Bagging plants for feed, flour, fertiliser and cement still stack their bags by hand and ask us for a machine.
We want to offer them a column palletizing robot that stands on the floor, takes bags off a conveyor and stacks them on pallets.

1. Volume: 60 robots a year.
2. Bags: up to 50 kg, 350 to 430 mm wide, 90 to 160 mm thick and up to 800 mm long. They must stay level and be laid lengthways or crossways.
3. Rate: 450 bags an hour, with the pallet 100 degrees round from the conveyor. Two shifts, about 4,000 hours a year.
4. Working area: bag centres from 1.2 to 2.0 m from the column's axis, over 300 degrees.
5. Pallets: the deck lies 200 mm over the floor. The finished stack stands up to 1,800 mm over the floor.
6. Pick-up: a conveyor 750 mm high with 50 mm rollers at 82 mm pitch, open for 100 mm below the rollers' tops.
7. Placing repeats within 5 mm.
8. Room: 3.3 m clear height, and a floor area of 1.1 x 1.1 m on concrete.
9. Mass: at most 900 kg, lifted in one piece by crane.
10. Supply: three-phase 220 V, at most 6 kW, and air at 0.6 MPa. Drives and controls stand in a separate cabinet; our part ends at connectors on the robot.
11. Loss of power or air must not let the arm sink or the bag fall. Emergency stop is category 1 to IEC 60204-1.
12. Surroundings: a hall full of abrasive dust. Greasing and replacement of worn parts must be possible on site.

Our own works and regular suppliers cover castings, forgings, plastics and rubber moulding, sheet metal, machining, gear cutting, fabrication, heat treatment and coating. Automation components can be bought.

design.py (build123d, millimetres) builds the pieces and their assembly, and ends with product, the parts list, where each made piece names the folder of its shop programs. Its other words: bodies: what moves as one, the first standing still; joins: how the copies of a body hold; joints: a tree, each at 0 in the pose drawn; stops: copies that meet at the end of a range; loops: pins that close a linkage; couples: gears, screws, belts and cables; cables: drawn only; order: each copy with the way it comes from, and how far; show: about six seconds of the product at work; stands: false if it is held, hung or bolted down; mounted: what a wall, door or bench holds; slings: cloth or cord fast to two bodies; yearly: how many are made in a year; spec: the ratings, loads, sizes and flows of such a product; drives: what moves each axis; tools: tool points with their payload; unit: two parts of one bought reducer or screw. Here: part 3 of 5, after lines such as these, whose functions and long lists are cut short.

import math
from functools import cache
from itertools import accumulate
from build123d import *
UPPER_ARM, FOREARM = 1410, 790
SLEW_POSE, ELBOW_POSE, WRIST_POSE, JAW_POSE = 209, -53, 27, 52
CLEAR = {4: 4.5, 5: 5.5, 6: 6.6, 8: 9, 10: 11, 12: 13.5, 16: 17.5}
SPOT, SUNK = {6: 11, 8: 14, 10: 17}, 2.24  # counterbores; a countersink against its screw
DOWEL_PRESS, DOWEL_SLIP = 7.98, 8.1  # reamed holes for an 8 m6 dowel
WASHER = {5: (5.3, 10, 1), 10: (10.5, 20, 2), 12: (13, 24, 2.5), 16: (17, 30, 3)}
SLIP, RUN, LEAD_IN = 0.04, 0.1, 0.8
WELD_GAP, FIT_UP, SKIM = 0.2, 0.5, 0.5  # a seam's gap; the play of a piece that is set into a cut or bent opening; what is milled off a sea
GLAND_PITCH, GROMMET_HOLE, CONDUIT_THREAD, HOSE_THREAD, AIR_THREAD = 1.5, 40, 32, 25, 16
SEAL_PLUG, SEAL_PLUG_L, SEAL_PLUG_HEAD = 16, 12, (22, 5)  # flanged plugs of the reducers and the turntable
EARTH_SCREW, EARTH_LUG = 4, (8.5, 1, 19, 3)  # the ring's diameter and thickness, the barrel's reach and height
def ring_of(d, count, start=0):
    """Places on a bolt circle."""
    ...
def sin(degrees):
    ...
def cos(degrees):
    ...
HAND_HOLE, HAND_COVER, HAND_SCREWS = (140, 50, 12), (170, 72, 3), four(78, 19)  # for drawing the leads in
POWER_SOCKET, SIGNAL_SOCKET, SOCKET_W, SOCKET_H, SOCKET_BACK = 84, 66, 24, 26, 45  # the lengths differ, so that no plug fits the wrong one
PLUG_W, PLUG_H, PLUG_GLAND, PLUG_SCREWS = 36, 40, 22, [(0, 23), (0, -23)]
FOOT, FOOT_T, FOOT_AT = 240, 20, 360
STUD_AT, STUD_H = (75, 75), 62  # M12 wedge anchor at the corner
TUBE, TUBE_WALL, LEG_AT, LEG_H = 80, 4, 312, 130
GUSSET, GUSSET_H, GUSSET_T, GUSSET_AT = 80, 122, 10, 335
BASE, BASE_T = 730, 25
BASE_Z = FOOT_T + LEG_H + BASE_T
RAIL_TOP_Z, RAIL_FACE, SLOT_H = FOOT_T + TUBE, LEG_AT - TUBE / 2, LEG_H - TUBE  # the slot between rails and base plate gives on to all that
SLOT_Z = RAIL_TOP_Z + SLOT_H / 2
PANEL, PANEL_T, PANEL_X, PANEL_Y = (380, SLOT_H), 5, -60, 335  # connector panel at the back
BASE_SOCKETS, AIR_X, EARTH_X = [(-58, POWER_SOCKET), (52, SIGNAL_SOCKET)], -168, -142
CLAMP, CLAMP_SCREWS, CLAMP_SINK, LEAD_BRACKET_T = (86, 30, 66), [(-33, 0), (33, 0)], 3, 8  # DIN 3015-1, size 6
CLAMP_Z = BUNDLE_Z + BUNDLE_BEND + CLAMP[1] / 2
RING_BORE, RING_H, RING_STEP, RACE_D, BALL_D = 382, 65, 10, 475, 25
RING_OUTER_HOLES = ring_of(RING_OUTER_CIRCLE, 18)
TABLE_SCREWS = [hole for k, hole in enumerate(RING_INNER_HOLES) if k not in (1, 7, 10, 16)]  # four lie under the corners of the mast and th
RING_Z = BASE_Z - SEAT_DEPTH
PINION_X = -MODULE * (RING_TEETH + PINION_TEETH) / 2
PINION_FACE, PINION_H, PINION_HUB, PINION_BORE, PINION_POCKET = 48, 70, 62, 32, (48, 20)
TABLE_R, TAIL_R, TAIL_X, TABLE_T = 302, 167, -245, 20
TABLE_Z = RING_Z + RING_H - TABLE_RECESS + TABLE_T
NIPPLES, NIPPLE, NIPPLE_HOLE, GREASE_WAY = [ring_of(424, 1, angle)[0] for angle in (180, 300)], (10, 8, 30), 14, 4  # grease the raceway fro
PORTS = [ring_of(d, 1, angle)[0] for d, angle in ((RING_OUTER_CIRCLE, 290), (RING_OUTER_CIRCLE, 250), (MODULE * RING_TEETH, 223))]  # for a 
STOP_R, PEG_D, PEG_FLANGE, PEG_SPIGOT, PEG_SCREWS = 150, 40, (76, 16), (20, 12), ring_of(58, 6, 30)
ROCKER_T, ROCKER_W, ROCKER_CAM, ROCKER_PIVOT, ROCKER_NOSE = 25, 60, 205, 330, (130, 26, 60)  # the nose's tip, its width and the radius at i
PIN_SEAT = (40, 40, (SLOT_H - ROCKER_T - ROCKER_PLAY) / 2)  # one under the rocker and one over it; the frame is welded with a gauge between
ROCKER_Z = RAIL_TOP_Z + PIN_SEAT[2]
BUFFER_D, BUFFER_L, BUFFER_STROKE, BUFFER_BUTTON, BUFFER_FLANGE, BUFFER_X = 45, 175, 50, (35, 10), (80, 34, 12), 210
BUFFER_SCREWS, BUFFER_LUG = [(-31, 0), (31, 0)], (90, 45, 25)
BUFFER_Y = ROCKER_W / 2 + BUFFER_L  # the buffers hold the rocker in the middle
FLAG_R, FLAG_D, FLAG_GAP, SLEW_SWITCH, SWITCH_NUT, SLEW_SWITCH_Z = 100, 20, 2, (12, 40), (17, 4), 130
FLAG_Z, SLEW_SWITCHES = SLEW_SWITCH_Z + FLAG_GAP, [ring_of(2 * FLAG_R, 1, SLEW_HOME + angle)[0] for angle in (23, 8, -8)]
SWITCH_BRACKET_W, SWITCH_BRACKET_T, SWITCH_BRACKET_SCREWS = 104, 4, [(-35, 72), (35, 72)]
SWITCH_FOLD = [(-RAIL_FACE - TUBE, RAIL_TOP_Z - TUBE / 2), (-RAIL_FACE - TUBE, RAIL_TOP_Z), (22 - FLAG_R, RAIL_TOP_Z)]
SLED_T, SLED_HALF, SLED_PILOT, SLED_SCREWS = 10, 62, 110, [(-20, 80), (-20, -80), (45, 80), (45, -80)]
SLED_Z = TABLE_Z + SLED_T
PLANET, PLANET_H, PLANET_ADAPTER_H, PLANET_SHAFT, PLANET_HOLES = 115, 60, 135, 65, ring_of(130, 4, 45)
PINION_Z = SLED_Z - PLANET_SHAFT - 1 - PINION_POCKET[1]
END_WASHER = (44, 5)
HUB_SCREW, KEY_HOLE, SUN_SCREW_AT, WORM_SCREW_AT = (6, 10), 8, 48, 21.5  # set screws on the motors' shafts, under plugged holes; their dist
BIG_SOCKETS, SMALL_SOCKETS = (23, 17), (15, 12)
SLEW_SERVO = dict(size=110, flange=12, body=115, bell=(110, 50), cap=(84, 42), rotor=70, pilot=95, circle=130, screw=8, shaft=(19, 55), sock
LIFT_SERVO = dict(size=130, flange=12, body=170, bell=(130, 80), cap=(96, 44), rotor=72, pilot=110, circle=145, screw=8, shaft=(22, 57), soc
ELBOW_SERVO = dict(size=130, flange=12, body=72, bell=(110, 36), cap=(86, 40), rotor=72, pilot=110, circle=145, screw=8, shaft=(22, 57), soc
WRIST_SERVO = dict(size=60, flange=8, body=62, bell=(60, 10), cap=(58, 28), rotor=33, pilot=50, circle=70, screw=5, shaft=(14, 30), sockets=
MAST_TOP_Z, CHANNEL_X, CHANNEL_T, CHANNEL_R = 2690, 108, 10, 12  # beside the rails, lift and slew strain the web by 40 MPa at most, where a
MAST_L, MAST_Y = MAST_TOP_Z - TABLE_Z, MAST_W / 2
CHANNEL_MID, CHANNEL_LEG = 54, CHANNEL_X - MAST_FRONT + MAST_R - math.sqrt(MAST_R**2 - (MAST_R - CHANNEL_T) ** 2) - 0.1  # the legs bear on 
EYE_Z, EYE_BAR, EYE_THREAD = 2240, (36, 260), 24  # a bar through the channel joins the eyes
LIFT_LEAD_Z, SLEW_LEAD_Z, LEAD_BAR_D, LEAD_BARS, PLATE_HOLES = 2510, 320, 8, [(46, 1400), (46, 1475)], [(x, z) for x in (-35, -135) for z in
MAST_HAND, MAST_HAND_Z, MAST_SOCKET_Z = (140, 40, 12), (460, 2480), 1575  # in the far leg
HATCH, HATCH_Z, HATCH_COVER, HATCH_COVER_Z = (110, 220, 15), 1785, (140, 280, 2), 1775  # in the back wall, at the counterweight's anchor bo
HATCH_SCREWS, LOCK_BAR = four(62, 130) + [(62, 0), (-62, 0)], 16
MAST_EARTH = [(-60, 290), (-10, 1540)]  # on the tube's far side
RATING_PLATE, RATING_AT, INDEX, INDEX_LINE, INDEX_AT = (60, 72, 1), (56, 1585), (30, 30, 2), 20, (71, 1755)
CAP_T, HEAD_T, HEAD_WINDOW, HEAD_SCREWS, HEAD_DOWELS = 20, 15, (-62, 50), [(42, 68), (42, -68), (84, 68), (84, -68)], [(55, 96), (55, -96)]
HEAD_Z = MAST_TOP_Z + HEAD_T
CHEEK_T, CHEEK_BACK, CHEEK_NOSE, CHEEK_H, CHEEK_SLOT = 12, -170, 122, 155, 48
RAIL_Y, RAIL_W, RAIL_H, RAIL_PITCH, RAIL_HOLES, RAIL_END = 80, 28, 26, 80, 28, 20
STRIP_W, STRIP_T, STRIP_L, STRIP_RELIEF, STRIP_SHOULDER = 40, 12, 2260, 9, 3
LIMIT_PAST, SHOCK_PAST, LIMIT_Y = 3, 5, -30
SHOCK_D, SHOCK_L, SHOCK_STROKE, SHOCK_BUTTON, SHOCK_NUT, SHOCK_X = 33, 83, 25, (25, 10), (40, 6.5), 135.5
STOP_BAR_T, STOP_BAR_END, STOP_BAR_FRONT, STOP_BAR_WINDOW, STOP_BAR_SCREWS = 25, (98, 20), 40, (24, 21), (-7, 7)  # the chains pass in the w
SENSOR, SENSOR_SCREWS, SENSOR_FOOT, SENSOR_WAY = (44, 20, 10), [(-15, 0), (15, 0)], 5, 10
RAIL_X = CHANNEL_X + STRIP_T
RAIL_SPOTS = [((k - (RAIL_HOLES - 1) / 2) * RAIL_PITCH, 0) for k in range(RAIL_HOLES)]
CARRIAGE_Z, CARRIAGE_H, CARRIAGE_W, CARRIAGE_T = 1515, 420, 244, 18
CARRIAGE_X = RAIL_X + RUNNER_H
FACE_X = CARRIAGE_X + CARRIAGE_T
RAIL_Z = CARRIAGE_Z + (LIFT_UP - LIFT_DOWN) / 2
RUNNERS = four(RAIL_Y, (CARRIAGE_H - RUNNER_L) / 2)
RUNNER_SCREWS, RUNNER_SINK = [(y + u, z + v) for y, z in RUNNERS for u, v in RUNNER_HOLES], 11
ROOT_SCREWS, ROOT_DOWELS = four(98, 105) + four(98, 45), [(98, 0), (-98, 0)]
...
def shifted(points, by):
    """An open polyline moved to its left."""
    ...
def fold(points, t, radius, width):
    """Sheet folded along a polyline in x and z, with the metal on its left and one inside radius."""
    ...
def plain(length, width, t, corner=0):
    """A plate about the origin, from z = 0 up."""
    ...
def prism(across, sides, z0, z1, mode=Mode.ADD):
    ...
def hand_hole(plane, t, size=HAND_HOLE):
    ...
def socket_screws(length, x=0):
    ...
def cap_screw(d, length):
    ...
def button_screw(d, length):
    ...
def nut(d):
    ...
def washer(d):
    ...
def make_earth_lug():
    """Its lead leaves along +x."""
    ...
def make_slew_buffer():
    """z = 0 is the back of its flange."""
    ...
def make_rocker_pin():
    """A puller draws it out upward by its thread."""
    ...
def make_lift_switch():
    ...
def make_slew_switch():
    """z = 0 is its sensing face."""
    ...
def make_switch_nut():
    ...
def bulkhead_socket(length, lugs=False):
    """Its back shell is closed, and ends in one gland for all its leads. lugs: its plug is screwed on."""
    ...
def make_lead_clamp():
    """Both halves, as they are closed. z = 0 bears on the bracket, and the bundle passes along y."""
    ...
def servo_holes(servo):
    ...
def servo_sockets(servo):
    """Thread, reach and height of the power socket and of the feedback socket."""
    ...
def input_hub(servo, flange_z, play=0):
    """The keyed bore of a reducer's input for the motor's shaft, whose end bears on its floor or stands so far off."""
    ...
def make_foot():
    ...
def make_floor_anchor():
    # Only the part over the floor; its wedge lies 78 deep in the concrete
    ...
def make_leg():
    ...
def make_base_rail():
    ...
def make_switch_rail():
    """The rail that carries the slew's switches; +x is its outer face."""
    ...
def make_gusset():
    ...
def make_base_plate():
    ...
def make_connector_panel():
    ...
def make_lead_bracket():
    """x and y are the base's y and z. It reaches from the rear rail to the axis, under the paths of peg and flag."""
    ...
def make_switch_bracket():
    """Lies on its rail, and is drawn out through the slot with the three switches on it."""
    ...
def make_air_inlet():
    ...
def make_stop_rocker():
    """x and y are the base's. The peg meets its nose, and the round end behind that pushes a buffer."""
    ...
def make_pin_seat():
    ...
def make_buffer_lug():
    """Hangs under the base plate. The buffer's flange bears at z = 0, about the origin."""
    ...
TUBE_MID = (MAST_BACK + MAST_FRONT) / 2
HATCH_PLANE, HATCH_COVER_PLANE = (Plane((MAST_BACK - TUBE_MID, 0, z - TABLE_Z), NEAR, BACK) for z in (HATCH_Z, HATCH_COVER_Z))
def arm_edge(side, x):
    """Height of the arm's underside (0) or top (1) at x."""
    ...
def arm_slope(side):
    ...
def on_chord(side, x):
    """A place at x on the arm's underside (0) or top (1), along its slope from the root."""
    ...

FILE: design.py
def make_arm_tip():
    with BuildPart() as part:
        plain(ARM_W, ARM_TIP_Z[1] - ARM_TIP_Z[0], TIP_T, 2)
        holes(ARM_WAY, 0, TIP_T, [(0, (sum(NECK_Z) - sum(ARM_TIP_Z)) / 2)])
    return part.part


def neck_plate(with_way):
    with BuildPart() as part:
        block(TIP_X + TIP_T - UPPER_ARM, -ELBOW_D / 4, SIDE_T - NECK_W / 2, NECK_W / 2 - SIDE_T, 0, NECK_T)
        holes(ELBOW_D + WELD_GAP, 0, NECK_T)
        if with_way:
            holes(GROMMET_HOLE, 0, NECK_T, [(NECK_LEAD_X - UPPER_ARM, 0)])
    return part.part


def make_neck_top():
    return neck_plate(True)


def make_neck_bottom():
    return neck_plate(False)


def meets(d, y):
    """How far from its axis a plate at y meets a shell."""
    return math.sqrt(((d + WELD_GAP) / 2) ** 2 - y**2)


@cache
def make_neck_side():
    with BuildPart() as part:
        block(0, UPPER_ARM - TIP_X - TIP_T - meets(ELBOW_D, NECK_W / 2 - SIDE_T), 0, NECK_Z[1] - NECK_Z[0], 0, SIDE_T)
    return part.part


# ---------------------------------------------------------------- Elbow and wrist housings
def shell_bore(d, wall=SHELL_WALL):
    """Where a shell takes its seat."""
    return d - 2 * (wall - SHELL_STEP)


def shell(d, height, seat_t, screws, wall=SHELL_WALL):
    """Its seat goes in at z = 0, up to the shoulder."""
    raw, bore = d - 2 * wall, shell_bore(d, wall)
    turn([(bore, 0, 0.5), (d, 0), (d, height), (raw, height), (raw, seat_t), (bore, seat_t)])
    blind_threads(5, height, height - SHELL_THREAD, screws)


def seat(d, t, bore, flange, screw, screws, tooling, wall=SHELL_WALL):
    """The reducer's flange bears at z = t, on a land that is milled after welding."""
    outside, land = shell_bore(d, wall) - SEAT_PLAY, flange[0] + 2
    turn([(bore, 0, 0.5), (outside, 0, 1.5), (outside, t + SKIM, 0.5), (land, t + SKIM), (land, t), (bore, t, LEAD_IN)])
    holes(screw, 0, t, screws)
    holes(CLEAR[6], 0, t + SKIM, tooling)


def lid(d, t, neck, depth, servo, screws):
    """Centres the motor on the reducer, whose mouth its neck seals. z = 0 bears on the shell."""
    neck, pilot, bore, groove = neck - SLIP, servo["pilot"], servo["pilot"] - 10, GROOVE_AT - depth
    root, recess = neck - 2 * GROOVE[1], t - 0.05 * servo["size"]
    turn([(bore, -depth, 0.5), (neck, -depth, 1), (neck, groove), (root, groove), (root, groove + GROOVE[0]), (neck, groove + GROOVE[0]), (neck, 0),
          (d, 0, 0.5), (d, t, 1.5), (pilot, t, 0.5), (pilot, recess), (bore, recess)])
    holes(CLEAR[5], 0, t, screws)


def make_elbow_shell():
    with BuildPart() as part:
        shell(ELBOW_D, ELBOW_LID_Z - ELBOW_Z[0], ELBOW_SEAT_T + SKIM, ELBOW_LID_SCREWS, ELBOW_WALL)
    return part.part


def make_elbow_seat():
    with BuildPart() as part:
        seat(ELBOW_D, ELBOW_SEAT_T, CYCLO_D, CYCLO_FLANGE, 8, CYCLO_HOLES, ELBOW_TOOLING, ELBOW_WALL)
    return part.part


def make_elbow_lid():
    with BuildPart() as part:
        lid(ELBOW_D, ELBOW_LID_T, CYCLO_MOUTH, ELBOW_NECK, ELBOW_SERVO, ELBOW_LID_SCREWS)
        holes(8, 0, ELBOW_LID_T, servo_holes(ELBOW_SERVO))
    return part.part


def make_wrist_shell():
    angle, z, d = WRIST_WAY
    with BuildPart() as part:
        shell(WRIST_D, WRIST_LID_Z - WRIST_Z[0], WRIST_SEAT_T + SKIM, WRIST_LID_SCREWS)
        holes(d, 0, WRIST_D, [(0, z - WRIST_Z[0])], Plane.YZ.rotated((0, 0, angle)))
    return part.part


def make_wrist_seat():
    with BuildPart() as part:
        seat(WRIST_D, WRIST_SEAT_T, WAVE_D, WAVE_FLANGE, 6, WAVE_HOLES, WRIST_TOOLING)
        blind_threads(EARTH_SCREW, WRIST_SEAT_T + SKIM, WRIST_SEAT_T / 2, ring_of(WRIST_EARTH[0], 1, WRIST_EARTH[1]))
    return part.part

def make_wrist_lid():
    with BuildPart() as part:
        lid(WRIST_D, WRIST_LID_T, WAVE_MOUTH, WRIST_NECK, WRIST_SERVO, WRIST_LID_SCREWS)
        blind_threads(5, WRIST_LID_T, WRIST_LID_T - WRIST_THREAD, servo_holes(WRIST_SERVO))
        holes(HOSE_THREAD, 0, WRIST_LID_T, [HOSE_AT])
    return part.part


def reducer_case(d, flange, flange_z, height, out, mouth, screw, screws):
    """z = 0 is the face of the output flange, which runs in the case's own bearing and lip seal."""
    turn([(out + RUN, 6), (d - SLIP, 6, 1), (d - SLIP, flange_z), (flange[0], flange_z, 0.5), (flange[0], flange_z + flange[1], 0.5), (d - 6, flange_z + flange[1]),
          (d - 6, height), (mouth, height, 1), (mouth, height - 14), (out + RUN, height - 14), (out + RUN, 30 + RUN), (out + 14 + RUN, 30 + RUN), (out + 14 + RUN, 14 - RUN), (out + RUN, 14 - RUN)])
    holes(CLEAR[screw], flange_z, flange_z + flange[1], screws)


def reducer_output(out, height, bore, floor, screw, screws):
    turn([(0, 0), (out, 0, 0.5), (out, 14), (out + 14, 14), (out + 14, 30), (out, 30), (out, height - 16), (bore + RUN, height - 16), (bore + RUN, floor), (0, floor)])
    holes(screw, 0, 2 * screw + 1, screws)
    holes(SEAL_PLUG, 0, floor)


def make_cycloidal_case():
    with BuildPart() as part:
        reducer_case(CYCLO_D, CYCLO_FLANGE, ELBOW_Z[0] + ELBOW_SEAT_T - CYCLO_Z, CYCLO_H, CYCLO_OUT, CYCLO_MOUTH, 8, CYCLO_HOLES)
    return part.part


def make_cycloidal_output():
    with BuildPart() as part:
        reducer_output(CYCLO_OUT, CYCLO_H, 24, 30, 10, CYCLO_OUT_HOLES)
    return part.part


def make_cycloidal_input():
    top = ELBOW_Z[1] - CYCLO_Z
    with BuildPart() as part:
        boss(24, CYCLO_INPUT_Z, CYCLO_H - 8)
        boss(40, CYCLO_H - 8, top - 12)
        input_hub(ELBOW_SERVO, top)
        holes(CLEAR[8], CYCLO_INPUT_Z, top)
    return part.part


def make_wave_case():
    with BuildPart() as part:
        reducer_case(WAVE_D, WAVE_FLANGE, WRIST_Z[0] + WRIST_SEAT_T - WAVE_Z, WAVE_H, WAVE_OUT, WAVE_MOUTH, 6, WAVE_HOLES)
    return part.part


def make_flexspline():
    with BuildPart() as part:
        reducer_output(WAVE_OUT, WAVE_H, 76, 24, 10, WAVE_OUT_HOLES)
    return part.part


def make_wave_generator():
    top = WRIST_Z[1] - WAVE_Z
    with BuildPart() as part:
        boss(76, WAVE_H - 30, WAVE_H - 17)
        boss(28, WAVE_H - 17, top - 6)
        input_hub(WRIST_SERVO, top)
        holes(CLEAR[5], 0, top)
        holes(10, 0, top - WRIST_SERVO["shaft"][1] - WAVE_GRIP)
    return part.part


def stop_wedge():
    """x points outward from the elbow's axis. Its faces slant, so that a pad meets the dog squarely."""
    half = lambda r: (r * sin(STOP_ANGLE) - ELBOW_PAD[2] / 2) / cos(STOP_ANGLE)
    extrude(outline([(r, side * half(r)) for r, side in ((STOP_INNER, -1), (ELBOW_D / 2, -1), (ELBOW_D / 2, 1), (STOP_INNER, 1))]), STOP_T)


PAD_FACES = [Plane(Rot(0, 0, side * STOP_ANGLE) * Pos(PAD_AT[0], -side * ELBOW_PAD[2] / 2, PAD_AT[1]) * Rot(-90 * side, 0, 0)) for side in (1, -1)]


def make_elbow_stop():
    with BuildPart() as part:
        stop_wedge()
        for plane in PAD_FACES:
            blind_threads(6, 0, -STOP_THREAD, CENTRE, plane)
    return part.part


def make_elbow_dog():
    with BuildPart() as part:
        stop_wedge()
    return part.part


# ---------------------------------------------------------------- Forearm
def make_hub_shell():
    with BuildPart() as part:
        shell(ELBOW_D, HUB_Z[1] - HUB_Z[0] - COVER_T, HUB_DISC_T, ELBOW_LID_SCREWS)
    return part.part


def make_hub_disc():
    """z = 0 is level with the top of the hub's shell."""
    outside, face = shell_bore(ELBOW_D) - SEAT_PLAY, CYCLO_Z - HUB_Z[1]
    with BuildPart() as part:
        turn([(130, -HUB_DISC_T), (outside, -HUB_DISC_T, 0.5), (outside, 0, 1.5), (HUB_BOSS, 0), (HUB_BOSS, face + 3, 1), (CYCLO_OUT + SLIP, face + 3, 0.5),
              (CYCLO_OUT + SLIP, face), (50, face), (50, face - HUB_WEB), (130, face - HUB_WEB)])
        holes(CLEAR[10], -HUB_DISC_T, face, CYCLO_OUT_HOLES)
        holes(CLEAR[6], -HUB_DISC_T, 0, ELBOW_TOOLING)
    return part.part


def make_hub_cover():
    with BuildPart() as part:
        boss(ELBOW_D, 0, COVER_T)
        holes(CLEAR[5], 0, COVER_T, ELBOW_LID_SCREWS)
    return part.part


def fore_line(x0, x1, below):
    """The forearm's crank, so far below its top; heights from the top's lower flat."""
    knee = FORE_KNEE + FORE_RISE * cos(FORE_SLOPE) / sin(FORE_SLOPE)
    return shifted([(x0, 0), (FORE_KNEE, 0), (knee, FORE_RISE), (x1, FORE_RISE)], -below)


def fore_chord_line(below):
    return fore_line(ELBOW_D / 4, FOREARM - WRIST_D / 4, below)


def fore_chord(below):
    fold(fore_chord_line(below), PLATE_T, FORE_R, FORE_W - 2 * SIDE_T)
    holes(ELBOW_D + WELD_GAP, -2 * FORE_H, FORE_H)
    holes(WRIST_D + WELD_GAP, 0, 2 * FORE_RISE, [(FOREARM, 0)])


def make_forearm_top():
    with BuildPart() as part:
        fore_chord(PLATE_T)
        holes(CONDUIT_THREAD, -PLATE_T, 0, [(FORE_CONDUIT_X, 0)])
        holes(GROMMET_HOLE, FORE_RISE - PLATE_T, FORE_RISE, [FORE_LEAD])
    return part.part


FORE_FOOT = fore_chord_line(FORE_H)[1]
FORE_HAND_PLANE = Plane(Pos(FORE_FOOT[0], 0, FORE_FOOT[1]) * Rot(0, -FORE_SLOPE, 0) * Pos(FORE_HAND, 0) * Rot(180, 0, 0))


def make_forearm_bottom():
    with BuildPart() as part:
        fore_chord(FORE_H)
        hand_hole(FORE_HAND_PLANE, PLATE_T)
    return part.part


@cache
def make_forearm_side():
    y = FORE_W / 2 - SIDE_T
    top, bottom = (fore_line(meets(ELBOW_D, y), FOREARM - meets(WRIST_D, y), below) for below in (0, FORE_H))
    with BuildPart() as part:
        extrude(outline([bottom[0], (*bottom[1], FORE_R + PLATE_T), (*bottom[2], FORE_R), bottom[3], top[3], (*top[2], FORE_R + PLATE_T), (*top[1], FORE_R), top[0]]), SIDE_T)
    return part.part


def make_tool_flange():
    face = WAVE_Z - TOOL_Z
    with BuildPart() as part:
        turn([(TOOL_PILOT, 0, 0.5), (TOOL_D, 0, 1), (TOOL_D, TOOL_T, 1), (WAVE_OUT + SLIP, TOOL_T, 0.5), (WAVE_OUT + SLIP, face), (30, face), (30, TOOL_RECESS), (TOOL_PILOT, TOOL_RECESS)])
        holes(CLEAR[10], 0, TOOL_T, WAVE_OUT_HOLES)
        holes(SPOT[10], 0, TOOL_SINK, WAVE_OUT_HOLES)
        holes(8, 0, TOOL_T, TOOL_HOLES + TOOL_DOWEL)
    return part.part


# ---------------------------------------------------------------- Gripper
def make_gripper_head():
    t = GRIP_HEAD[2]
    with BuildPart() as part:
        plain(*GRIP_HEAD, 10)
        turn([(0, t), (TOOL_PILOT - SLIP, t), (TOOL_PILOT - SLIP, t + SPIGOT_H, 0.5), (0, t + SPIGOT_H)])
        holes(CLEAR[8], 0, t, TOOL_HOLES + POSTS)
        holes(SPOT[8], t - POST_SINK, t, POSTS)
        holes(DOWEL_PRESS, 0, t, TOOL_DOWEL)
        holes(CLEAR[6], 0, t + SPIGOT_H, PRESS_SCREWS)
        holes(SPOT[6], t + SPIGOT_H - PRESS_SINK, t + SPIGOT_H, PRESS_SCREWS)
    return part.part


@cache
def make_post():
    with BuildPart() as part:
        turn([(0, 0), (POST_D, 0, 0.5), (POST_D, POST_L, 0.5), (0, POST_L)])
        blind_threads(8, 0, POST_THREAD)
        blind_threads(8, POST_L, POST_L - POST_THREAD)
    return part.part


def make_deck():
    (x0, x1), (inner, outer, reach) = DECK_X, DECK_ARM
    half = [(x1, DECK_Y), (outer, DECK_Y, 10), (outer, reach, 10), (inner, reach, 10), (inner, DECK_WAIST, 20),
            (-inner, DECK_WAIST, 20), (-inner, reach, 10), (-outer, reach, 10), (-outer, DECK_Y, 10), (x0, DECK_Y, 10)]
    with BuildPart() as part:
        extrude(outline(half + [(p[0], -p[1], *p[2:]) for p in half[::-1]]), DECK_T)
        holes(DECK_WINDOW, 0, DECK_T)
        holes(CLEAR[8], 0, DECK_T, POSTS)
        holes(8, 0, DECK_T, PILLOW_HOLES)
        holes(CLEAR[6], 0, DECK_T, DECK_HOLES)
        holes(5, 0, DECK_T, [(x1 + x, y) for x, y in HOSE_BRACKET_SCREWS])
    return part.part


@cache
def make_pillow_block():
    """KP004: the shaft runs along z, and the sole lies toward +y."""
    with BuildPart() as part:
        block(-50, 50, PILLOW_H - PILLOW_FOOT, PILLOW_H, -10, 10)
        block(-27, 27, 0, PILLOW_H, -10, 10)
        boss(54, -10, 10)
        holes(31, -10, 10)
        holes(36 + RUN, -6 - RUN / 2, 6 + RUN / 2)
        holes(CLEAR[8], 0, -PILLOW_H, [(x, 0) for x in (-PILLOW_SPAN / 2, PILLOW_SPAN / 2)], Plane.XZ)
    return part.part


@cache
def make_pillow_ring():
    with BuildPart() as part:
        boss(29, -8, 19)
        boss(36, -6, 6)
        holes(JAW_SHAFT_D, -8, 19)
        holes(5, -20, 0, [(0, PILLOW_SET)], Plane.YZ)
    return part.part


@cache
def make_jaw_shaft():
    end, d = LEVER_X + LEVER_T / 2, JAW_SHAFT_D - SLIP
    with BuildPart() as part:
        turn([(0, -end), (d, -end, LEAD_IN), (d, end, LEAD_IN), (0, end)])
        holes(CROSS_PIN, -d, d, [(0, -LEVER_X), (0, LEVER_X)], Plane.YZ)
        holes(CROSS_PIN, -d, d, [(0, CRANK_X)], Plane.YZ.rotated((0, 0, CRANK_ANGLE - JAW_POSE)))
    return part.part


def pinned_hub(t):
    turn([(0, -t / 2), (JAW_SHAFT_D, -t / 2), (JAW_SHAFT_D, t / 2 - 0.5), (JAW_SHAFT_D + 1, t / 2), (0, t / 2)], CUT)
    holes(CROSS_PIN, -LEVER_BOSS, LEVER_BOSS, CENTRE, Plane.YZ)


@cache
def make_jaw_lever():
    """x points outward, and -y down the jaw."""
    inner, outer = LEVER_FACES
    with BuildPart() as part:
        with BuildSketch() as sketch:
            Circle(LEVER_BOSS / 2)
            with Locations((inner, 0)):
                Rectangle(outer - inner, LEVER_L, align=(Align.MIN, Align.MAX))
            fillet(sketch.vertices().filter_by(lambda v: -LEVER_BOSS < v.Y < -1), 7)
            fillet(sketch.vertices().group_by(Axis.Y)[0], 3)
        extrude(amount=LEVER_T / 2, both=True)
        pinned_hub(LEVER_T)
        holes(CLEAR[8], inner, outer, [(-w, 0) for w in BAR_AT], Plane.YZ)
    return part.part


@cache
def make_crank():
    with BuildPart() as part:
        with BuildSketch() as sketch:
            Circle(LEVER_BOSS / 2)
            with Locations((0, CRANK_L / 2)):
                SlotCenterToCenter(CRANK_L, CRANK_EYE, rotation=90)
            fillet(sketch.vertices().filter_by(lambda v: 1 < v.Y < LEVER_BOSS), 12)
        extrude(amount=CRANK_T / 2, both=True)
        pinned_hub(CRANK_T)
        holes(BUSH_D, -CRANK_T, CRANK_T, [(0, CRANK_L)])
    return part.part


@cache
def make_crank_bush():
    with BuildPart() as part:
        turn([(CLEVIS_PIN, -CRANK_T / 2), (BUSH_D + SLIP, -CRANK_T / 2, 0.5), (BUSH_D + SLIP, CRANK_T / 2, 0.5), (CLEVIS_PIN, CRANK_T / 2)])
    return part.part


@cache
def make_tine_bar():
    with BuildPart() as part:
        plain(*BAR)
        holes(8, 0, BAR[2], [(-LEVER_X, 0), (LEVER_X, 0)])
    return part.part


@cache
def make_tine():
    """z = 0 lies on the bars, and x runs down the jaw from the shaft."""
    (wide, narrow), (start, end) = TINE_W, FINGER_TAPER
    with BuildPart() as part:
        fold(TINE, TINE_T, TINE_R, wide)
        finger = [(start, wide / 2), (end, narrow / 2), (TINE_L, narrow / 2, 5)]
        ends = [(start, -wide), (TINE_L + 5, -wide), (TINE_L + 5, wide), (start, wide)]
        extrude(outline(ends + finger + [(p[0], -p[1], *p[2:]) for p in finger[::-1]], FINGER), 2 * TINE_T, both=True, mode=CUT)
    return part.part


@cache
def make_tine_sleeve():
    """A length of hose, as it is stretched over a finger."""
    with BuildPart() as part:
        with BuildSketch():
            RectangleRounded(TINE_T + 2 * SLEEVE_WALL, TINE_W[1] + 2 * SLEEVE_WALL, 3)
            Rectangle(TINE_T - 0.3, TINE_W[1] - 0.3, mode=CUT)
        extrude(amount=SLEEVE_L)
    return part.part


@cache
def make_jaw_cylinder():
    """The pivot is the x axis, and the rod leaves along z."""
    with BuildPart() as part:
        turn([(0, 17), (RAM_CAP, 17, 2), (RAM_CAP, 45), (RAM_D, 45), (RAM_D, 165), (RAM_CAP, 165), (RAM_CAP, 191, 2), (40, 191), (40, 216, 1), (0, 216)])
        boss(24, -8, 8, CENTRE, Plane.YZ)
        block(-8, 8, -12, 12, 0, 17)
        for z in RAM_PORTS:
            block(0, RAM_CAP / 2 + 12, -6, 6, z - 6, z + 6)  # elbow with a throttle
        with Locations(REED * Pos(0, 0.8)):
            Box(10, 7.8, 24, align=(Align.CENTER, Align.MAX, Align.CENTER))  # reed switch
        holes(CLEVIS_PIN, -8, 8, CENTRE, Plane.YZ)
        holes(RAM_BORE, 45, 65 + STROKE)
        holes(RAM_ROD + RUN, 45, 216)
    return part.part


@cache
def make_jaw_rod():
    with BuildPart() as part:
        boss(RAM_BORE - RUN, 45, 65)
        boss(RAM_ROD, 65, RAM_L - 48)
        prism(24, 6, RAM_L - 54, RAM_L - 48)
        block(-12, 12, -12, 12, RAM_L - 48, RAM_L + 14)
        block(-CRANK_T / 2 - 0.4, CRANK_T / 2 + 0.4, -12, 12, RAM_L - 24, RAM_L + 14, CUT)
        holes(CLEVIS_PIN, -12, 12, [(0, RAM_L)], Plane.YZ)
    return part.part


@cache
def make_pivot_bracket():
    with BuildPart() as part:
        block(-22, 22, -14, 14, -RAM_PIVOT_H, 12 - RAM_PIVOT_H)
        extrude(outline([(-14, 12 - RAM_PIVOT_H), (14, 12 - RAM_PIVOT_H), (14, 14, 12), (-14, 14, 12)], Plane.YZ), 12, both=True)
        block(-8.4, 8.4, -14, 14, 12 - RAM_PIVOT_H, 14, CUT)
        holes(CLEVIS_PIN, -12, 12, CENTRE, Plane.YZ)
        holes(6, -RAM_PIVOT_H, 12 - RAM_PIVOT_H, PIVOT_SCREWS)
    return part.part


@cache
def make_clevis_pin():
    d = CLEVIS_PIN - 0.05
    with BuildPart() as part:
        turn([(0, -16), (d, -16, 0.5), (d, -13.25), (9, -13.25), (9, -12.1), (d, -12.1), (d, 12), (16, 12), (16, 15, 0.5), (0, 15)])
    return part.part


@cache
def make_e_clip():
    with BuildPart() as part:
        boss(18.5, 0, 1.1)
        holes(9, 0, 1.1)
        block(0, 10, -3.8, 3.8, 0, 1.1, CUT)
    return part.part


def make_press_cylinder():
    """Compact guided cylinder; it hangs from z = 0."""
    across, length = PRESS
    with BuildPart() as part:
        block(-across / 2, across / 2, -across / 2, across / 2, -length, 0)
        chamfer(part.edges().filter_by(Axis.Z), 2)
        boss(10, -across / 2 - 10, across / 2 + 10, [PRESS_PORT], Plane.XZ)
        holes(32, -14, -26 - PRESS_STROKE)
        holes(12 + RUN, -14, -length)
        holes(8 + RUN, -14, -length, PRESS_GUIDES)
        holes(6, 0, -11, PRESS_SCREWS)
    return part.part


def make_press_rod():
    (x, y, t), sole = PRESS_YOKE, PAD_Z - PRESS_Z
    with BuildPart() as part:
        block(-x / 2, x / 2, -y / 2, y / 2, sole, sole + t)
        boss(12, sole, -14)
        boss(32 - RUN, -26, -14)
        boss(8, sole, -16, PRESS_GUIDES)
        for side in (-1, 1):
            holes(5, side * x / 2, side * (x / 2 - 10), [(u, sole + v) for u, v in HANGER_SCREWS], Plane.YZ)
    return part.part


def pad_sheet(t):
    with BuildPart() as part:
        plain(*PAD, t, 20)
        holes(TOOL_ACCESS, 0, t, TOOL_HOLES)
    return part.part


def make_press_pad():
    return pad_sheet(PAD_T)


def make_pad_facing():
    return pad_sheet(FACING_T)


@cache
def make_pad_hanger():
    """Stands on the pad at y = 0."""
    width, height, t = HANGER
    with BuildPart() as part:
        with BuildSketch():
            Rectangle(width, height, align=(Align.CENTER, Align.MIN))
            with Locations([(x, y + HANGER_SETTING / 2) for x, y in HANGER_SCREWS]):
                SlotCenterToCenter(HANGER_SETTING, CLEAR[5], rotation=90, mode=CUT)
        extrude(amount=t)
    return part.part


def make_valve_island():
    length, width, height = VALVES
    with BuildPart() as part:
        plain(length, width, 30, 3)
        for x in VALVE_PORTS:
            block(x - 7, x + 7, 6 - width / 2, width / 2 - 6, 30, height)
            boss(11, -width / 2 - 6, width / 2 + 6, [(x, VALVE_PORT_H)], Plane.XZ)
        boss(14, length / 2 - 4, length / 2 + 8, [(0, HOSE_Z - DECK_Z - DECK_T - 4)], Plane.YZ)  # push-in union for the air
        boss(SMALL_SOCKETS[1], height, height + SMALL_SOCKETS[1] / 2, [VALVE_SOCKET])
        holes(6, 0, 12, VALVE_SCREWS)
    return part.part


def make_sensor_box():
    (length, width, height), (x, y, tall) = SENSOR_BOX, PRESSURE_SWITCH
    with BuildPart() as part:
        plain(length, width, height, 4)
        for z in (11, 23):
            for edge in (-width / 2, width / 2 - 2):
                block(-length / 2, length / 2, edge, edge + 2, z, z + 3, CUT)
        block(x - 16, x + 16, y - 18, y + 18, height, height + tall)
        holes(6, 0, 12, VALVE_SCREWS)
    return part.part


def make_hose_bracket():
    """Its foot lies under the deck, whose edge is at x = 0."""
    width, _, t = HOSE_BRACKET
    with BuildPart() as part:
        fold(HOSE_FOLD, t, t, width)
        holes(CLEAR[5], -t, 0, HOSE_BRACKET_SCREWS)
        holes(HOSE_THREAD, 0, 2 * t, [(0, HOSE_Z - DECK_Z)], Plane.YZ)
    return part.part


# ---------------------------------------------------------------- Where the copies lie
def at(x, y, z, way=UP, along=None):
    """A place whose z points that way."""
    return Location(Plane((x, y, z), x_dir=along, z_dir=way))


def on(frame, spots, z=0, under=False):
    """Places on a pattern of holes, from above or from below."""
    return [frame * Pos(x, y, z) * Rot(180 * under, 0, 0) for x, y in spots]


def level(frame, z):
    return frame * Pos(0, 0, z)


GROUND = Location()
QUARTERS = [Rot(0, 0, 90 * k) for k in range(4)]
FEET = [q * Pos(FOOT_AT, FOOT_AT) for q in QUARTERS]
BASE_RAILS = [q * at(-RAIL_FACE, LEG_AT, FOOT_T + TUBE / 2, AHEAD, NEAR) for q in QUARTERS]
PANEL_AT = at(PANEL_X, PANEL_Y, SLOT_Z, NEAR, AHEAD)
SOCKETS = on(PANEL_AT, [(x, 0) for x, _ in BASE_SOCKETS], PANEL_T)
CLAMP_AT = at(CLAMP[2] / 2, 0, CLAMP_Z, BACK, NEAR)
BUFFERS = [at(BUFFER_X, side * BUFFER_Y, SLOT_Z, (0, -side, 0), (side, 0, 0)) for side in (1, -1)]
RING = Pos(0, 0, RING_Z)

MAST = Rot(0, 0, SLEW_POSE)
PEG = MAST * Pos(STOP_R, 0, TABLE_Z - TABLE_T)
PLANETARY = MAST * Pos(PINION_X, 0, SLED_Z)
PLANETARY_INPUT = PLANETARY * Rot(0, 0, -45)
SLEW_MOTOR = level(PLANETARY_INPUT, PLANET_H + PLANET_ADAPTER_H)
PINION_END = MAST * at(PINION_X, 0, PINION_Z + PINION_POCKET[1], DOWN)
STRIPS = [MAST * at(CHANNEL_X, side * RAIL_Y, RAIL_Z, AHEAD, (0, 0, side)) for side in (1, -1)]
STOP_BARS = [MAST * at(RAIL_X, 0, RAIL_Z + end * (STOP_BAR_REACH + STOP_BAR_T / 2), (0, 0, -end), (0, end, 0)) for end in (-1, 1)]
SHOCKS = [MAST * at(SHOCK_X, 0, z + end * SHOCK_PAST, (0, 0, -end)) for z, end in zip(LIFT_ENDS, (-1, 1))]
LIFT_SWITCHES = [MAST * at(CHANNEL_X, LIMIT_Y, z, AHEAD, UP) for z in LIMIT_Z]
TUBE_AT = MAST * Pos(TUBE_MID, 0, TABLE_Z)
HATCH_AT = TUBE_AT * HATCH_COVER_PLANE.location
MAST_HANDS = [MAST * at(CHANNEL_MID, -MAST_Y, z, FAR, DOWN) for z in (*MAST_HAND_Z, MAST_SOCKET_Z)]
SHAFT = MAST * at(SHAFT_X, 0, SHAFT_Z, NEAR, DOWN)
SHAFT_SIDES = [SHAFT, SHAFT * Rot(180, 0, 0)]
SPROCKETS = [level(side, CHAIN_Y - SPROCKET_T / 2) for side in SHAFT_SIDES]
BEARINGS = [level(side, MAST_Y - CHEEK_T) * Rot(180, 0, 0) for side in SHAFT_SIDES]
WORM = MAST * at(SHAFT_X, WORM_Y, SHAFT_Z, NEAR, BACK)
TORQUE = WORM * Rot(180, 0, 0)
TORQUE_PIN = WORM * Pos(0, -TORQUE_ARM, -TORQUE_T)
BUSH_AT = level(TORQUE_PIN, BUSH_STANDOFF)
LIFT_MOTOR = WORM * at(WORM_FLANGE, -WORM_CENTRES, WORM_W / 2, AHEAD, NEAR)
STACK = MAST * Pos(WEIGHT_X, 0)
STACK_TOP, STACK_FOOT = YOKE_Z + YOKE_T, WEIGHT_Z - SHOE_T
STRANDS = [MAST * Pos(SHAFT_X + SPROCKET_R, 0), STACK]
CHAIN_GRIPS = [(CARRIAGE_Z + ANCHOR_AT - ANCHOR_BLOCK[1] / 2, CARRIAGE_Z + ANCHOR_AT + ANCHOR_BLOCK[1] / 2), (YOKE_Z, STACK_TOP)]

CARRIAGE = MAST * at(CARRIAGE_X, 0, CARRIAGE_Z, AHEAD, NEAR)
CARRIAGE_CHEEKS = [MAST * at(FACE_X - SKIRTING[0] / 2, side * CARRIAGE_W / 2, CARRIAGE_Z, (0, side, 0), AHEAD) for side in (1, -1)]
ARM_BOTTOM, ARM_TOP = (MAST * Pos(ARM_X, 0, ARM_ROOT_Z[side]) * Rot(0, -arm_slope(side), 0) * Rot(180 * side, 0, 0) for side in (0, 1))
RIB_Z = (arm_edge(0, RIB_X + PLATE_T) + arm_edge(1, RIB_X + PLATE_T)) / 2
ARM_HANDS = [MAST * at(x, -ARM_W / 2, z, FAR, BACK) for x, z in (ARM_HAND, ARM_SOCKET)]
DRAG_COVERS = [MAST_HANDS[2], ARM_HANDS[1]]
DRAG_SOCKETS = [level(cover, HAND_COVER[2]) for cover in DRAG_COVERS]
DRAG_PLUGS = [level(socket_at, SOCKET_H) for socket_at in DRAG_SOCKETS]
COMB_AT = ARM_BOTTOM * at(*on_chord(0, ARM_HAND[0] - COMB[2] / 2), PLATE_T, AHEAD, NEAR)
LEAD_COUPLINGS = on(COMB_AT, COMB_SPOTS, COMB[2] / 2)
GREASE = MAST * at(GREASE_AT[0], -ARM_W / 2, GREASE_AT[1], FAR, BACK)
DRAG_LINKS = [MAST * Pos(x, DRAG_Y, z) * Rot(0, 90 + heading, 0) for (x, z), heading in zip(DRAG_PIVOTS, DRAG_HEADINGS + [180])]
DRAG_FIRST = MAST * Pos(DRAG_START[0], DRAG_Y, DRAG_START[1] + LINK_PITCH) * Rot(0, 90, 0)
DRAG_OFFSET = LINK_H / 2 + DRAG_BACK
MAST_BRACKET = MAST * at(DRAG_PIVOTS[-1][0] + DRAG_OFFSET, -MAST_Y, DRAG_PIVOTS[-1][1] + DRAG_SCREWS[0][0], AHEAD, FAR)
ARM_BRACKET = MAST * at(DRAG_START[0] - DRAG_OFFSET, -ARM_W / 2, DRAG_START[1] + DRAG_SCREWS[0][0], BACK, FAR)

ELBOW = MAST * Pos(UPPER_ARM, 0)
ELBOW_MOTOR = level(ELBOW, ELBOW_Z[1]) * Rot(0, 0, -90)
FORE = ELBOW * Rot(0, 0, ELBOW_POSE)
ELBOW_DOG = ELBOW * Rot(0, 0, DOG_ANGLE) * Pos(0, 0, ELBOW_Z[0] - STOP_T)
ELBOW_STOP = FORE * Rot(0, 0, DOG_ANGLE + 180) * Pos(0, 0, HUB_Z[1])
ELBOW_PADS = [ELBOW_STOP * plane.location for plane in PAD_FACES]
FORE_COVER = level(FORE, FORE_LOW_Z) * FORE_HAND_PLANE.location
WRIST = FORE * Pos(FOREARM, 0)
WRIST_MOTOR = level(WRIST, WRIST_Z[1]) * Rot(0, 0, 90)

GRIP = WRIST * Rot(0, 0, WRIST_POSE)
SIDES = [GRIP, GRIP * Rot(0, 0, 180)]
JAWS = [side * at(0, JAW_Y, JAW_Z, AHEAD, (0, cos(JAW_POSE), sin(JAW_POSE))) for side in SIDES]
LEVERS = [level(jaw, z) for jaw in JAWS for z in (LEVER_X, -LEVER_X)]
CRANKS = [level(jaw, CRANK_X) * Rot(0, 0, CRANK_ANGLE - JAW_POSE) for jaw in JAWS]
PILLOWS = [side * at(end * PILLOW_X, JAW_Y, JAW_Z, (-end, 0, 0), (0, -end, 0)) for side in SIDES for end in (1, -1)]
PILLOW_RINGS = [place * Rot(0, 0, 90) for place in PILLOWS]
PIVOTS = [side * Pos(CRANK_X, *RAM_PIVOT) for side in SIDES]
RAMS = [pivot * at(0, 0, 0, (0, cos(RAM_TILT), sin(RAM_TILT)), AHEAD) for pivot in PIVOTS]
CLEVISES = [ram * at(0, 0, z, BACK, NEAR) for ram in RAMS for z in (0, RAM_L)]
TINE_PLACES = [jaw * at(LEVER_FACES[0] - BAR[2], 0, (k - (TINES - 1) / 2) * TINE_PITCH, BACK, FAR) for jaw in JAWS for k in range(TINES)]
HANGERS = [side * at(PRESS_YOKE[0] / 2, 0, PAD_Z, AHEAD, NEAR) for side in SIDES]
VALVES_AT = GRIP * Pos(VALVES_X, 0, DECK_Z + DECK_T)
VALVE_PLUG = VALVES_AT * Pos(*VALVE_SOCKET, VALVES[2])
HOSE_FOOT = GRIP * Pos(DECK_X[1], 0, DECK_Z)

GLANDS = [ARM_TOP * at(*on_chord(1, CONDUIT_X), 0, DOWN), FORE * Pos(FORE_CONDUIT_X, 0, FORE_LOW_Z),
          WRIST * Pos(*HOSE_AT, WRIST_Z[1]), HOSE_FOOT * at(2 * HOSE_BRACKET[2], 0, HOSE_Z - DECK_Z, AHEAD, NEAR)]
EARTHS = [PANEL_AT * at(EARTH_X, 0, 0, DOWN, AHEAD), *[MAST * at(x, -MAST_Y, z, FAR, way) for (x, z), way in zip(MAST_EARTH, (AHEAD, DOWN))],
          MAST * at(ARM_EARTH[0], -ARM_W / 2, ARM_EARTH[1], FAR, DOWN), ARM_BOTTOM * at(*on_chord(0, INNER_EARTH_X), PLATE_T, UP, BACK),
          WRIST * Rot(0, 0, WRIST_EARTH[1]) * at(WRIST_EARTH[0] / 2, 0, WRIST_Z[0] + WRIST_SEAT_T + SKIM, UP, NEAR)]
MOTORS = {"Slew": (SLEW_MOTOR, SLEW_SERVO), "Lift": (LIFT_MOTOR, LIFT_SERVO), "Elbow": (ELBOW_MOTOR, ELBOW_SERVO), "Wrist": (WRIST_MOTOR, WRIST_SERVO)}
OUTLETS = {"Slew": (DOWN, NEAR), "Lift": (DOWN, DOWN), "Elbow": (FAR, FAR), "Wrist": (NEAR, NEAR)}
PLUGS = {name: [frame * at(reach, 0, z, AHEAD, way) for (_, reach, z), way in zip(servo_sockets(servo), OUTLETS[name])] for name, (frame, servo) in MOTORS.items()}
KEY_WAYS = [SLEW_MOTOR * at(0, 0, -SUN_SCREW_AT, NEAR), LIFT_MOTOR * at(0, 0, -WORM_SCREW_AT, NEAR)]

PLACES = {
    "Foot": FEET,
    "Leg": [q * Pos(LEG_AT, LEG_AT, FOOT_T) for q in QUARTERS],
    "Base rail": BASE_RAILS[:1] + BASE_RAILS[2:],
    "Gusset": [q * place for q in QUARTERS for place in (at(LEG_AT + TUBE / 2, GUSSET_AT + GUSSET_T / 2, FOOT_T, FAR, AHEAD), at(GUSSET_AT - GUSSET_T / 2, LEG_AT + TUBE / 2, FOOT_T, AHEAD, NEAR))],
    "Floor anchor": [foot * Pos(STUD_AT) for foot in FEET],
    "Floor washer": [foot * Pos(*STUD_AT, FOOT_T) for foot in FEET],
    "Floor nut": [foot * Pos(*STUD_AT, FOOT_T + WASHER[12][2]) for foot in FEET],
    "Pin seat": [Pos(ROCKER_PIVOT, 0, z) for z in (RAIL_TOP_Z, RAIL_TOP_Z + SLOT_H - PIN_SEAT[2])],
    "Buffer lug": BUFFERS,
    "Slew buffer": BUFFERS,
    "Buffer screw": [place for buffer in BUFFERS for place in on(buffer, BUFFER_SCREWS, -BUFFER_LUG[2], True)],
    "Clamp screw": on(CLAMP_AT, CLAMP_SCREWS, CLAMP[2] - CLAMP_SINK),
    "Switch bracket screw": [at(SWITCH_FOLD[0][0] - SWITCH_BRACKET_T, y, z, BACK) for y, z in SWITCH_BRACKET_SCREWS],
    "Socket screw": [place for socket_at, length in zip(SOCKETS + DRAG_SOCKETS, (POWER_SOCKET, SIGNAL_SOCKET, POWER_SOCKET, POWER_SOCKET)) for place in on(socket_at, socket_screws(length), 4)],
    "Drag socket": DRAG_SOCKETS,
    "Drag plug": DRAG_PLUGS,
    "Plug screw": [place for plug in DRAG_PLUGS for place in on(plug, PLUG_SCREWS, 6)],
    "Lead bar": [MAST * at(x, 0, z, NEAR) for x, z in LEAD_BARS],
    "Mast cover": MAST_HANDS[:2],
    "Arm cover": [ARM_HANDS[0], FORE_COVER],
    "Mast cover screw": [place for frame in MAST_HANDS for place in on(frame, HAND_SCREWS, HAND_COVER[2])],
    "Arm cover screw": [place for frame in ARM_HANDS + [FORE_COVER] for place in on(frame, HAND_SCREWS, HAND_COVER[2])],
    "Hatch screw": on(HATCH_AT, HATCH_SCREWS, HATCH_COVER[2]),
    "Earth lug": EARTHS,
    "Earth screw": [level(place, EARTH_LUG[1]) for place in EARTHS],
    "Stop bar": STOP_BARS,
    "Stop bar screw": [place for strip in STRIPS for place in on(strip, STOP_BAR_HOLES, STRIP_T + STOP_BAR_END[1])],
    "Shock absorber": SHOCKS,
    "Shock nut": [bar * at(0, SHOCK_X - RAIL_X, 0, DOWN) for bar in STOP_BARS],
    "Slew switch": on(GROUND, SLEW_SWITCHES, SLEW_SWITCH_Z),
    "Switch nut": on(GROUND, SLEW_SWITCHES, RAIL_TOP_Z, True) + on(GROUND, SLEW_SWITCHES, RAIL_TOP_Z + SWITCH_BRACKET_T),
    "Lift switch": LIFT_SWITCHES,
    "Switch screw": [place for frame in LIFT_SWITCHES for place in on(frame, SENSOR_SCREWS, SENSOR_FOOT)],
    "Zero mark": [MAST * Pos(TABLE_R + 22, 20, BASE_Z), MAST * at(INDEX_AT[0], MAST_Y, INDEX_AT[1], NEAR, AHEAD), ELBOW_DOG * at(ELBOW_D / 2, 0, STOP_T - 2, AHEAD, UP),
                  FORE * Rot(0, 0, DOG_ANGLE) * Pos(104, 0, HUB_Z[1])],
    "Wrist mark": [frame * Rot(0, 0, WRIST_MARK_ANGLE) * Pos((d - WRIST_D) / 2, 0, z) for frame, d, z in ((WRIST, WRIST_D, WRIST_Z[0] + 11), (GRIP, TOOL_D, TOOL_Z + TOOL_T / 2))],
    "Ring screw": on(RING, RING_OUTER_HOLES, RING_H - RING_STEP - 13),
    "Table screw": on(MAST, TABLE_SCREWS, TABLE_Z),
    "Port plug": on(MAST, PORTS, TABLE_Z),
    "Ring nipple": on(MAST, NIPPLES, RING_Z + RING_H),
    "Peg screw": on(PEG, PEG_SCREWS, -PEG_FLANGE[1], True),
    "Sled washer": on(PLANETARY, SLED_SCREWS),
    "Sled screw": on(PLANETARY, SLED_SCREWS, WASHER[10][2]),
    "Gearbox screw": on(PLANETARY, PLANET_HOLES, 12),
    "End washer": [PINION_END, level(WORM, WORM_W)],
    "End screw": [level(PINION_END, END_WASHER[1]), level(WORM, WORM_W + END_WASHER[1])],
    "Motor screw": [place for frame, servo in list(MOTORS.values())[:3] for place in on(frame, servo_holes(servo), servo["flange"])],
    "Power plug": [plugs[0] for plugs in list(PLUGS.values())[:3]],
    "Feedback plug": [plugs[1] for plugs in list(PLUGS.values())[:3]],
    "Signal plug": [PLUGS["Wrist"][1], VALVE_PLUG],
    "Hub set screw": [level(way, servo["shaft"][0] / 2 + HUB_SCREW[1]) for way, servo in zip(KEY_WAYS, (SLEW_SERVO, LIFT_SERVO))],
    "Key hole plug": [level(way, 46) for way in KEY_WAYS],
    "Output plug": [frame * at(0, 0, z, DOWN) for frame, z in ((FORE, CYCLO_Z), (GRIP, WAVE_Z))],
    "Eye bolt": [MAST * at(CHANNEL_MID, side * EYE_BAR[1] / 2, EYE_Z, (0, side, 0), AHEAD) for side in (1, -1)],
    "Mast grommet": [MAST * at(CHANNEL_MID, -MAST_Y, SLEW_LEAD_Z, FAR), MAST * at(CHANNEL_MID, MAST_Y, LIFT_LEAD_Z, NEAR)],
    "Grommet": [MAST * Pos(NECK_LEAD_X, 0, NECK_Z[1]), FORE * Pos(*FORE_LEAD, FORE_LOW_Z + FORE_RISE)],
    "Rail strip": STRIPS,
    "Rail": [level(strip, STRIP_T) for strip in STRIPS],
    "Rail screw": [place for strip in STRIPS for place in on(strip, RAIL_SPOTS, STRIP_T + RAIL_H - 12)],
    "Runner block": [MAST * at(RAIL_X, y, CARRIAGE_Z + z, AHEAD, UP) for y, z in RUNNERS],
    "Head screw": on(MAST, HEAD_SCREWS, HEAD_Z),
    "Head dowel": on(MAST, HEAD_DOWELS, MAST_TOP_Z - 14),
    "Sprocket": SPROCKETS,
    "Sprocket key": [SHAFT * at(KEY_FLOOR, 0, middle, AHEAD, UP) for middle, _ in SHAFT_KEYS[:2]],
    "Sprocket set screw": [place * at(-(SHAFT_D - SLIP) / 2 - 16, 0, SPROCKET_SET, BACK) for place in SPROCKETS],
    "Flange bearing": BEARINGS,
    "Flange bearing ring": BEARINGS,
    "Bearing set screw": [place * at(-(SHAFT_D - SLIP) / 2 - 8, 0, BEARING_RING[2] - 5, BACK) for place in BEARINGS],
    "Bearing screw": [place for frame in BEARINGS for place in on(frame, BEARING_HOLES, -CHEEK_T, True)],
    "Bearing nut": [place for frame in BEARINGS for place in on(frame, BEARING_HOLES, BEARING[1])],
    "Torque arm screw": on(TORQUE, WORM_HOLES, TORQUE_T),
    "Hood screw": [MAST * at(x, side * (MAST_Y + HOOD_T), HEAD_Z + z, (0, side, 0)) for side in (1, -1) for x, z in HOOD_SCREWS],
    "Carriage chain": [STRANDS[0] * at(0, y, CHAIN_Z[0], FAR, UP) for _, y in CHAINS],
    "Weight chain": [STRANDS[1] * at(0, y, CHAIN_Z[1], FAR, UP) for _, y in CHAINS],
    "Chain bolt": [place for strand, z in zip(STRANDS, CHAIN_Z) for place in on(strand, CHAINS, z)],
    "Chain nut": [place for strand, (_, high) in zip(STRANDS, CHAIN_GRIPS) for place in on(strand, CHAINS, high)],
    "Chain lock nut": [place for strand, (low, _) in zip(STRANDS, CHAIN_GRIPS) for place in on(strand, CHAINS, low, True)],
    "Weight": [level(STACK, WEIGHT_Z + k * WEIGHT[2]) for k in range(WEIGHT_COUNT)],
    "Guide shoe": [place for z in (STACK_FOOT, YOKE_Z - SHOE_T) for place in on(STACK, TIES[:1], z) + on(STACK, TIES[1:], z + SHOE_T, True)],
    "Tie rod": on(STACK, TIES, (STACK_TOP + STACK_FOOT + TIE_L) / 2),
    "Tie washer": on(STACK, TIES, STACK_FOOT, True) + on(STACK, TIES, STACK_TOP),
    "Tie nut": on(STACK, TIES, STACK_FOOT - WASHER[16][2], True) + on(STACK, TIES, STACK_TOP + WASHER[16][2]),
    "Runner screw": on(CARRIAGE, RUNNER_SCREWS, CARRIAGE_T - RUNNER_SINK),
    "Anchor screw": on(CARRIAGE, ANCHOR_SCREWS, CARRIAGE_T),
    "Carriage cheek": CARRIAGE_CHEEKS,
    "Cheek screw": [place for frame in CARRIAGE_CHEEKS for place in on(frame, [(CHEEK_SCREW_X, y) for y in SKIRTING_SCREWS], SKIRTING[1])],
    "Grease cap": [frame * Pos(*GREASE_HOLES[max(GREASE_HOLES)], SKIRTING[1]) for frame in CARRIAGE_CHEEKS],
    "Grease block screw": on(GREASE, GREASE_SCREWS, GREASE_BLOCK[2]),
    "Clip screw": on(CARRIAGE, CLIP_SCREWS, CARRIAGE_T + 3),
    "Bellows screw": on(MAST, BELLOWS_FOOT, TABLE_Z + FRAME_T) + on(MAST, BELLOWS_HEAD, HEAD_Z + FRAME_T),
    "Root dowel": on(CARRIAGE, ROOT_DOWELS, CARRIAGE_T - 12),
    "Root screw": on(CARRIAGE, ROOT_SCREWS, CARRIAGE_T + ROOT[2]),
    "Neck side": [MAST * at(TIP_X + TIP_T, y, NECK_Z[0], FAR, AHEAD) for y in (NECK_W / 2, SIDE_T - NECK_W / 2)],
    "Drag link": DRAG_LINKS[:-1],
    "Drag screw": [place for frame, wall in ((MAST_BRACKET, MAST_Y), (ARM_BRACKET, ARM_W / 2)) for place in on(frame, [(y - DRAG_Y - wall, 0) for _, y in DRAG_SCREWS], DRAG_BRACKET[1])],
    "Conduit gland": GLANDS[:2],
    "Hose gland": GLANDS[2:],
    "Cycloidal screw": on(ELBOW, CYCLO_HOLES, ELBOW_Z[0] + ELBOW_SEAT_T + CYCLO_FLANGE[1]),
    "Elbow lid screw": on(ELBOW, ELBOW_LID_SCREWS, ELBOW_Z[1]),
    "Elbow pad": ELBOW_PADS,
    "Stop screw": [level(pad, PAD_SOLE) for pad in ELBOW_PADS],
    "Hub screw": on(FORE, CYCLO_OUT_HOLES, CYCLO_Z - HUB_WEB, True),
    "Cover screw": on(FORE, ELBOW_LID_SCREWS, HUB_Z[0], True),
    "Forearm side": [FORE * at(0, y, FORE_LOW_Z, FAR, AHEAD) for y in (FORE_W / 2, SIDE_T - FORE_W / 2)],
    "Wave screw": on(WRIST, WAVE_HOLES, WRIST_Z[0] + WRIST_SEAT_T + WAVE_FLANGE[1]),
    "Wrist lid screw": on(WRIST, WRIST_LID_SCREWS, WRIST_Z[1]),
    "Wrist motor screw": on(WRIST_MOTOR, servo_holes(WRIST_SERVO), WRIST_SERVO["flange"]),
    "Flange screw": on(GRIP, WAVE_OUT_HOLES, TOOL_Z + TOOL_SINK, True),
    "Tool screw": on(GRIP, TOOL_HOLES, PRESS_Z, True),
    "Post": on(GRIP, POSTS, DECK_Z + DECK_T),
    "Post screw": on(GRIP, POSTS, TOOL_Z - POST_SINK),
    "Deck screw": on(GRIP, POSTS, DECK_Z, True),
    "Press screw": on(GRIP, PRESS_SCREWS, TOOL_Z + SPIGOT_H - PRESS_SINK),
    "Pad hanger": HANGERS,
    "Pad washer": [place for hanger in HANGERS for place in on(hanger, HANGER_SCREWS, HANGER[2])],
    "Pad screw": [place for hanger in HANGERS for place in on(hanger, HANGER_SCREWS, HANGER[2] + WASHER[5][2])],
    "Fitting screw": on(GRIP, DECK_SCREWS, DECK_Z, True),
    "Hose bracket screw": on(HOSE_FOOT, HOSE_BRACKET_SCREWS, -HOSE_BRACKET[2], True),
    "Pillow block": PILLOWS,
    "Pillow ring": PILLOW_RINGS,
    "Pillow set screw": [place * at(-(JAW_SHAFT_D - SLIP) / 2 - 5, 0, PILLOW_SET, BACK) for place in PILLOW_RINGS],
    "Pillow screw": on(GRIP, PILLOW_SCREWS, DECK_Z - PILLOW_FOOT, True),
    "Jaw shaft": JAWS,
    "Jaw lever": LEVERS,
    "Crank": CRANKS,
    "Crank bush": [place * Pos(0, CRANK_L) for place in CRANKS],
    "Lever pin": [place * at(-LEVER_BOSS / 2, 0, 0, AHEAD) for place in LEVERS],
    "Crank pin": [place * at(-LEVER_BOSS / 2, 0, 0, AHEAD) for place in CRANKS],
    "Tine bar": [jaw * at(LEVER_FACES[0] - BAR[2], -down, 0, AHEAD, UP) for jaw in JAWS for down in BAR_AT],
    "Tine": TINE_PLACES,
    "Tine sleeve": [tine * FINGER.location * at(TINE_L, 0, TINE_T / 2, BACK, UP) for tine in TINE_PLACES],
    "Lever screw": [lever * at(LEVER_FACES[1], -down, 0, AHEAD) for lever in LEVERS for down in BAR_AT],
    "Pivot bracket": PIVOTS,
    "Jaw cylinder": RAMS,
    "Jaw rod": RAMS,
    "Clevis pin": CLEVISES,
    "Clevis clip": [level(place, -13.22) for place in CLEVISES],
}


if __name__ == "__main__":
    assembly = Compound(children=[
        *[place * make_foot() for place in PLACES["Foot"]],  # Foot
        *[place * make_leg() for place in PLACES["Leg"]],  # Leg
        *[place * make_base_rail() for place in PLACES["Base rail"]],  # Base rail
        BASE_RAILS[1] * make_switch_rail(),  # Switch rail-1
        *[place * make_gusset() for place in PLACES["Gusset"]],  # Gusset
        Pos(0, 0, BASE_Z - BASE_T) * make_base_plate(),  # Base plate-1
        PANEL_AT * make_connector_panel(),  # Connector panel-1
        *[place * make_floor_anchor() for place in PLACES["Floor anchor"]],  # Floor anchor
        *[place * washer(12) for place in PLACES["Floor washer"]],  # Floor washer
        *[place * nut(12) for place in PLACES["Floor nut"]],  # Floor nut
        SOCKETS[0] * bulkhead_socket(POWER_SOCKET),  # Power socket-1
        SOCKETS[1] * bulkhead_socket(SIGNAL_SOCKET),  # Signal socket-1
        *[place * cap_screw(4, 10) for place in PLACES["Socket screw"]],  # Socket screw
        PANEL_AT * Pos(AIR_X, 0, PANEL_T) * make_air_inlet(),  # Air inlet-1
        *[place * make_earth_lug() for place in PLACES["Earth lug"]],  # Earth lug
        *[place * button_screw(EARTH_SCREW, 6) for place in PLACES["Earth screw"]],  # Earth screw
        at(CLAMP[2] / 2, 0, 0, AHEAD, NEAR) * make_lead_bracket(),  # Lead bracket-1
        CLAMP_AT * make_lead_clamp(),  # Lead clamp-1
        *[place * cap_screw(6, 70) for place in PLACES["Clamp screw"]],  # Clamp screw
        *[place * make_pin_seat() for place in PLACES["Pin seat"]],  # Pin seat

        *[place * make_buffer_lug() for place in PLACES["Buffer lug"]],  # Buffer lug
        Pos(0, 0, ROCKER_Z) * make_stop_rocker(),  # Stop rocker-1
        Pos(ROCKER_PIVOT, 0, RAIL_TOP_Z + 1) * make_rocker_pin(),  # Rocker pin-1
        *[place * make_slew_buffer() for place in PLACES["Slew buffer"]],  # Slew buffer
        *[place * cap_screw(10, 35) for place in PLACES["Buffer screw"]],  # Buffer screw
        Pos(0, 0, 0) * make_switch_bracket(),  # Switch bracket-1
        *[place * button_screw(6, 10) for place in PLACES["Switch bracket screw"]],  # Switch bracket screw
        *[place * make_slew_switch() for place in PLACES["Slew switch"]],  # Slew switch
        *[place * make_switch_nut() for place in PLACES["Switch nut"]],  # Switch nut
        *[place * make_lift_switch() for place in PLACES["Lift switch"]],  # Lift switch
        *[place * cap_screw(4, 10) for place in PLACES["Switch screw"]],  # Switch screw
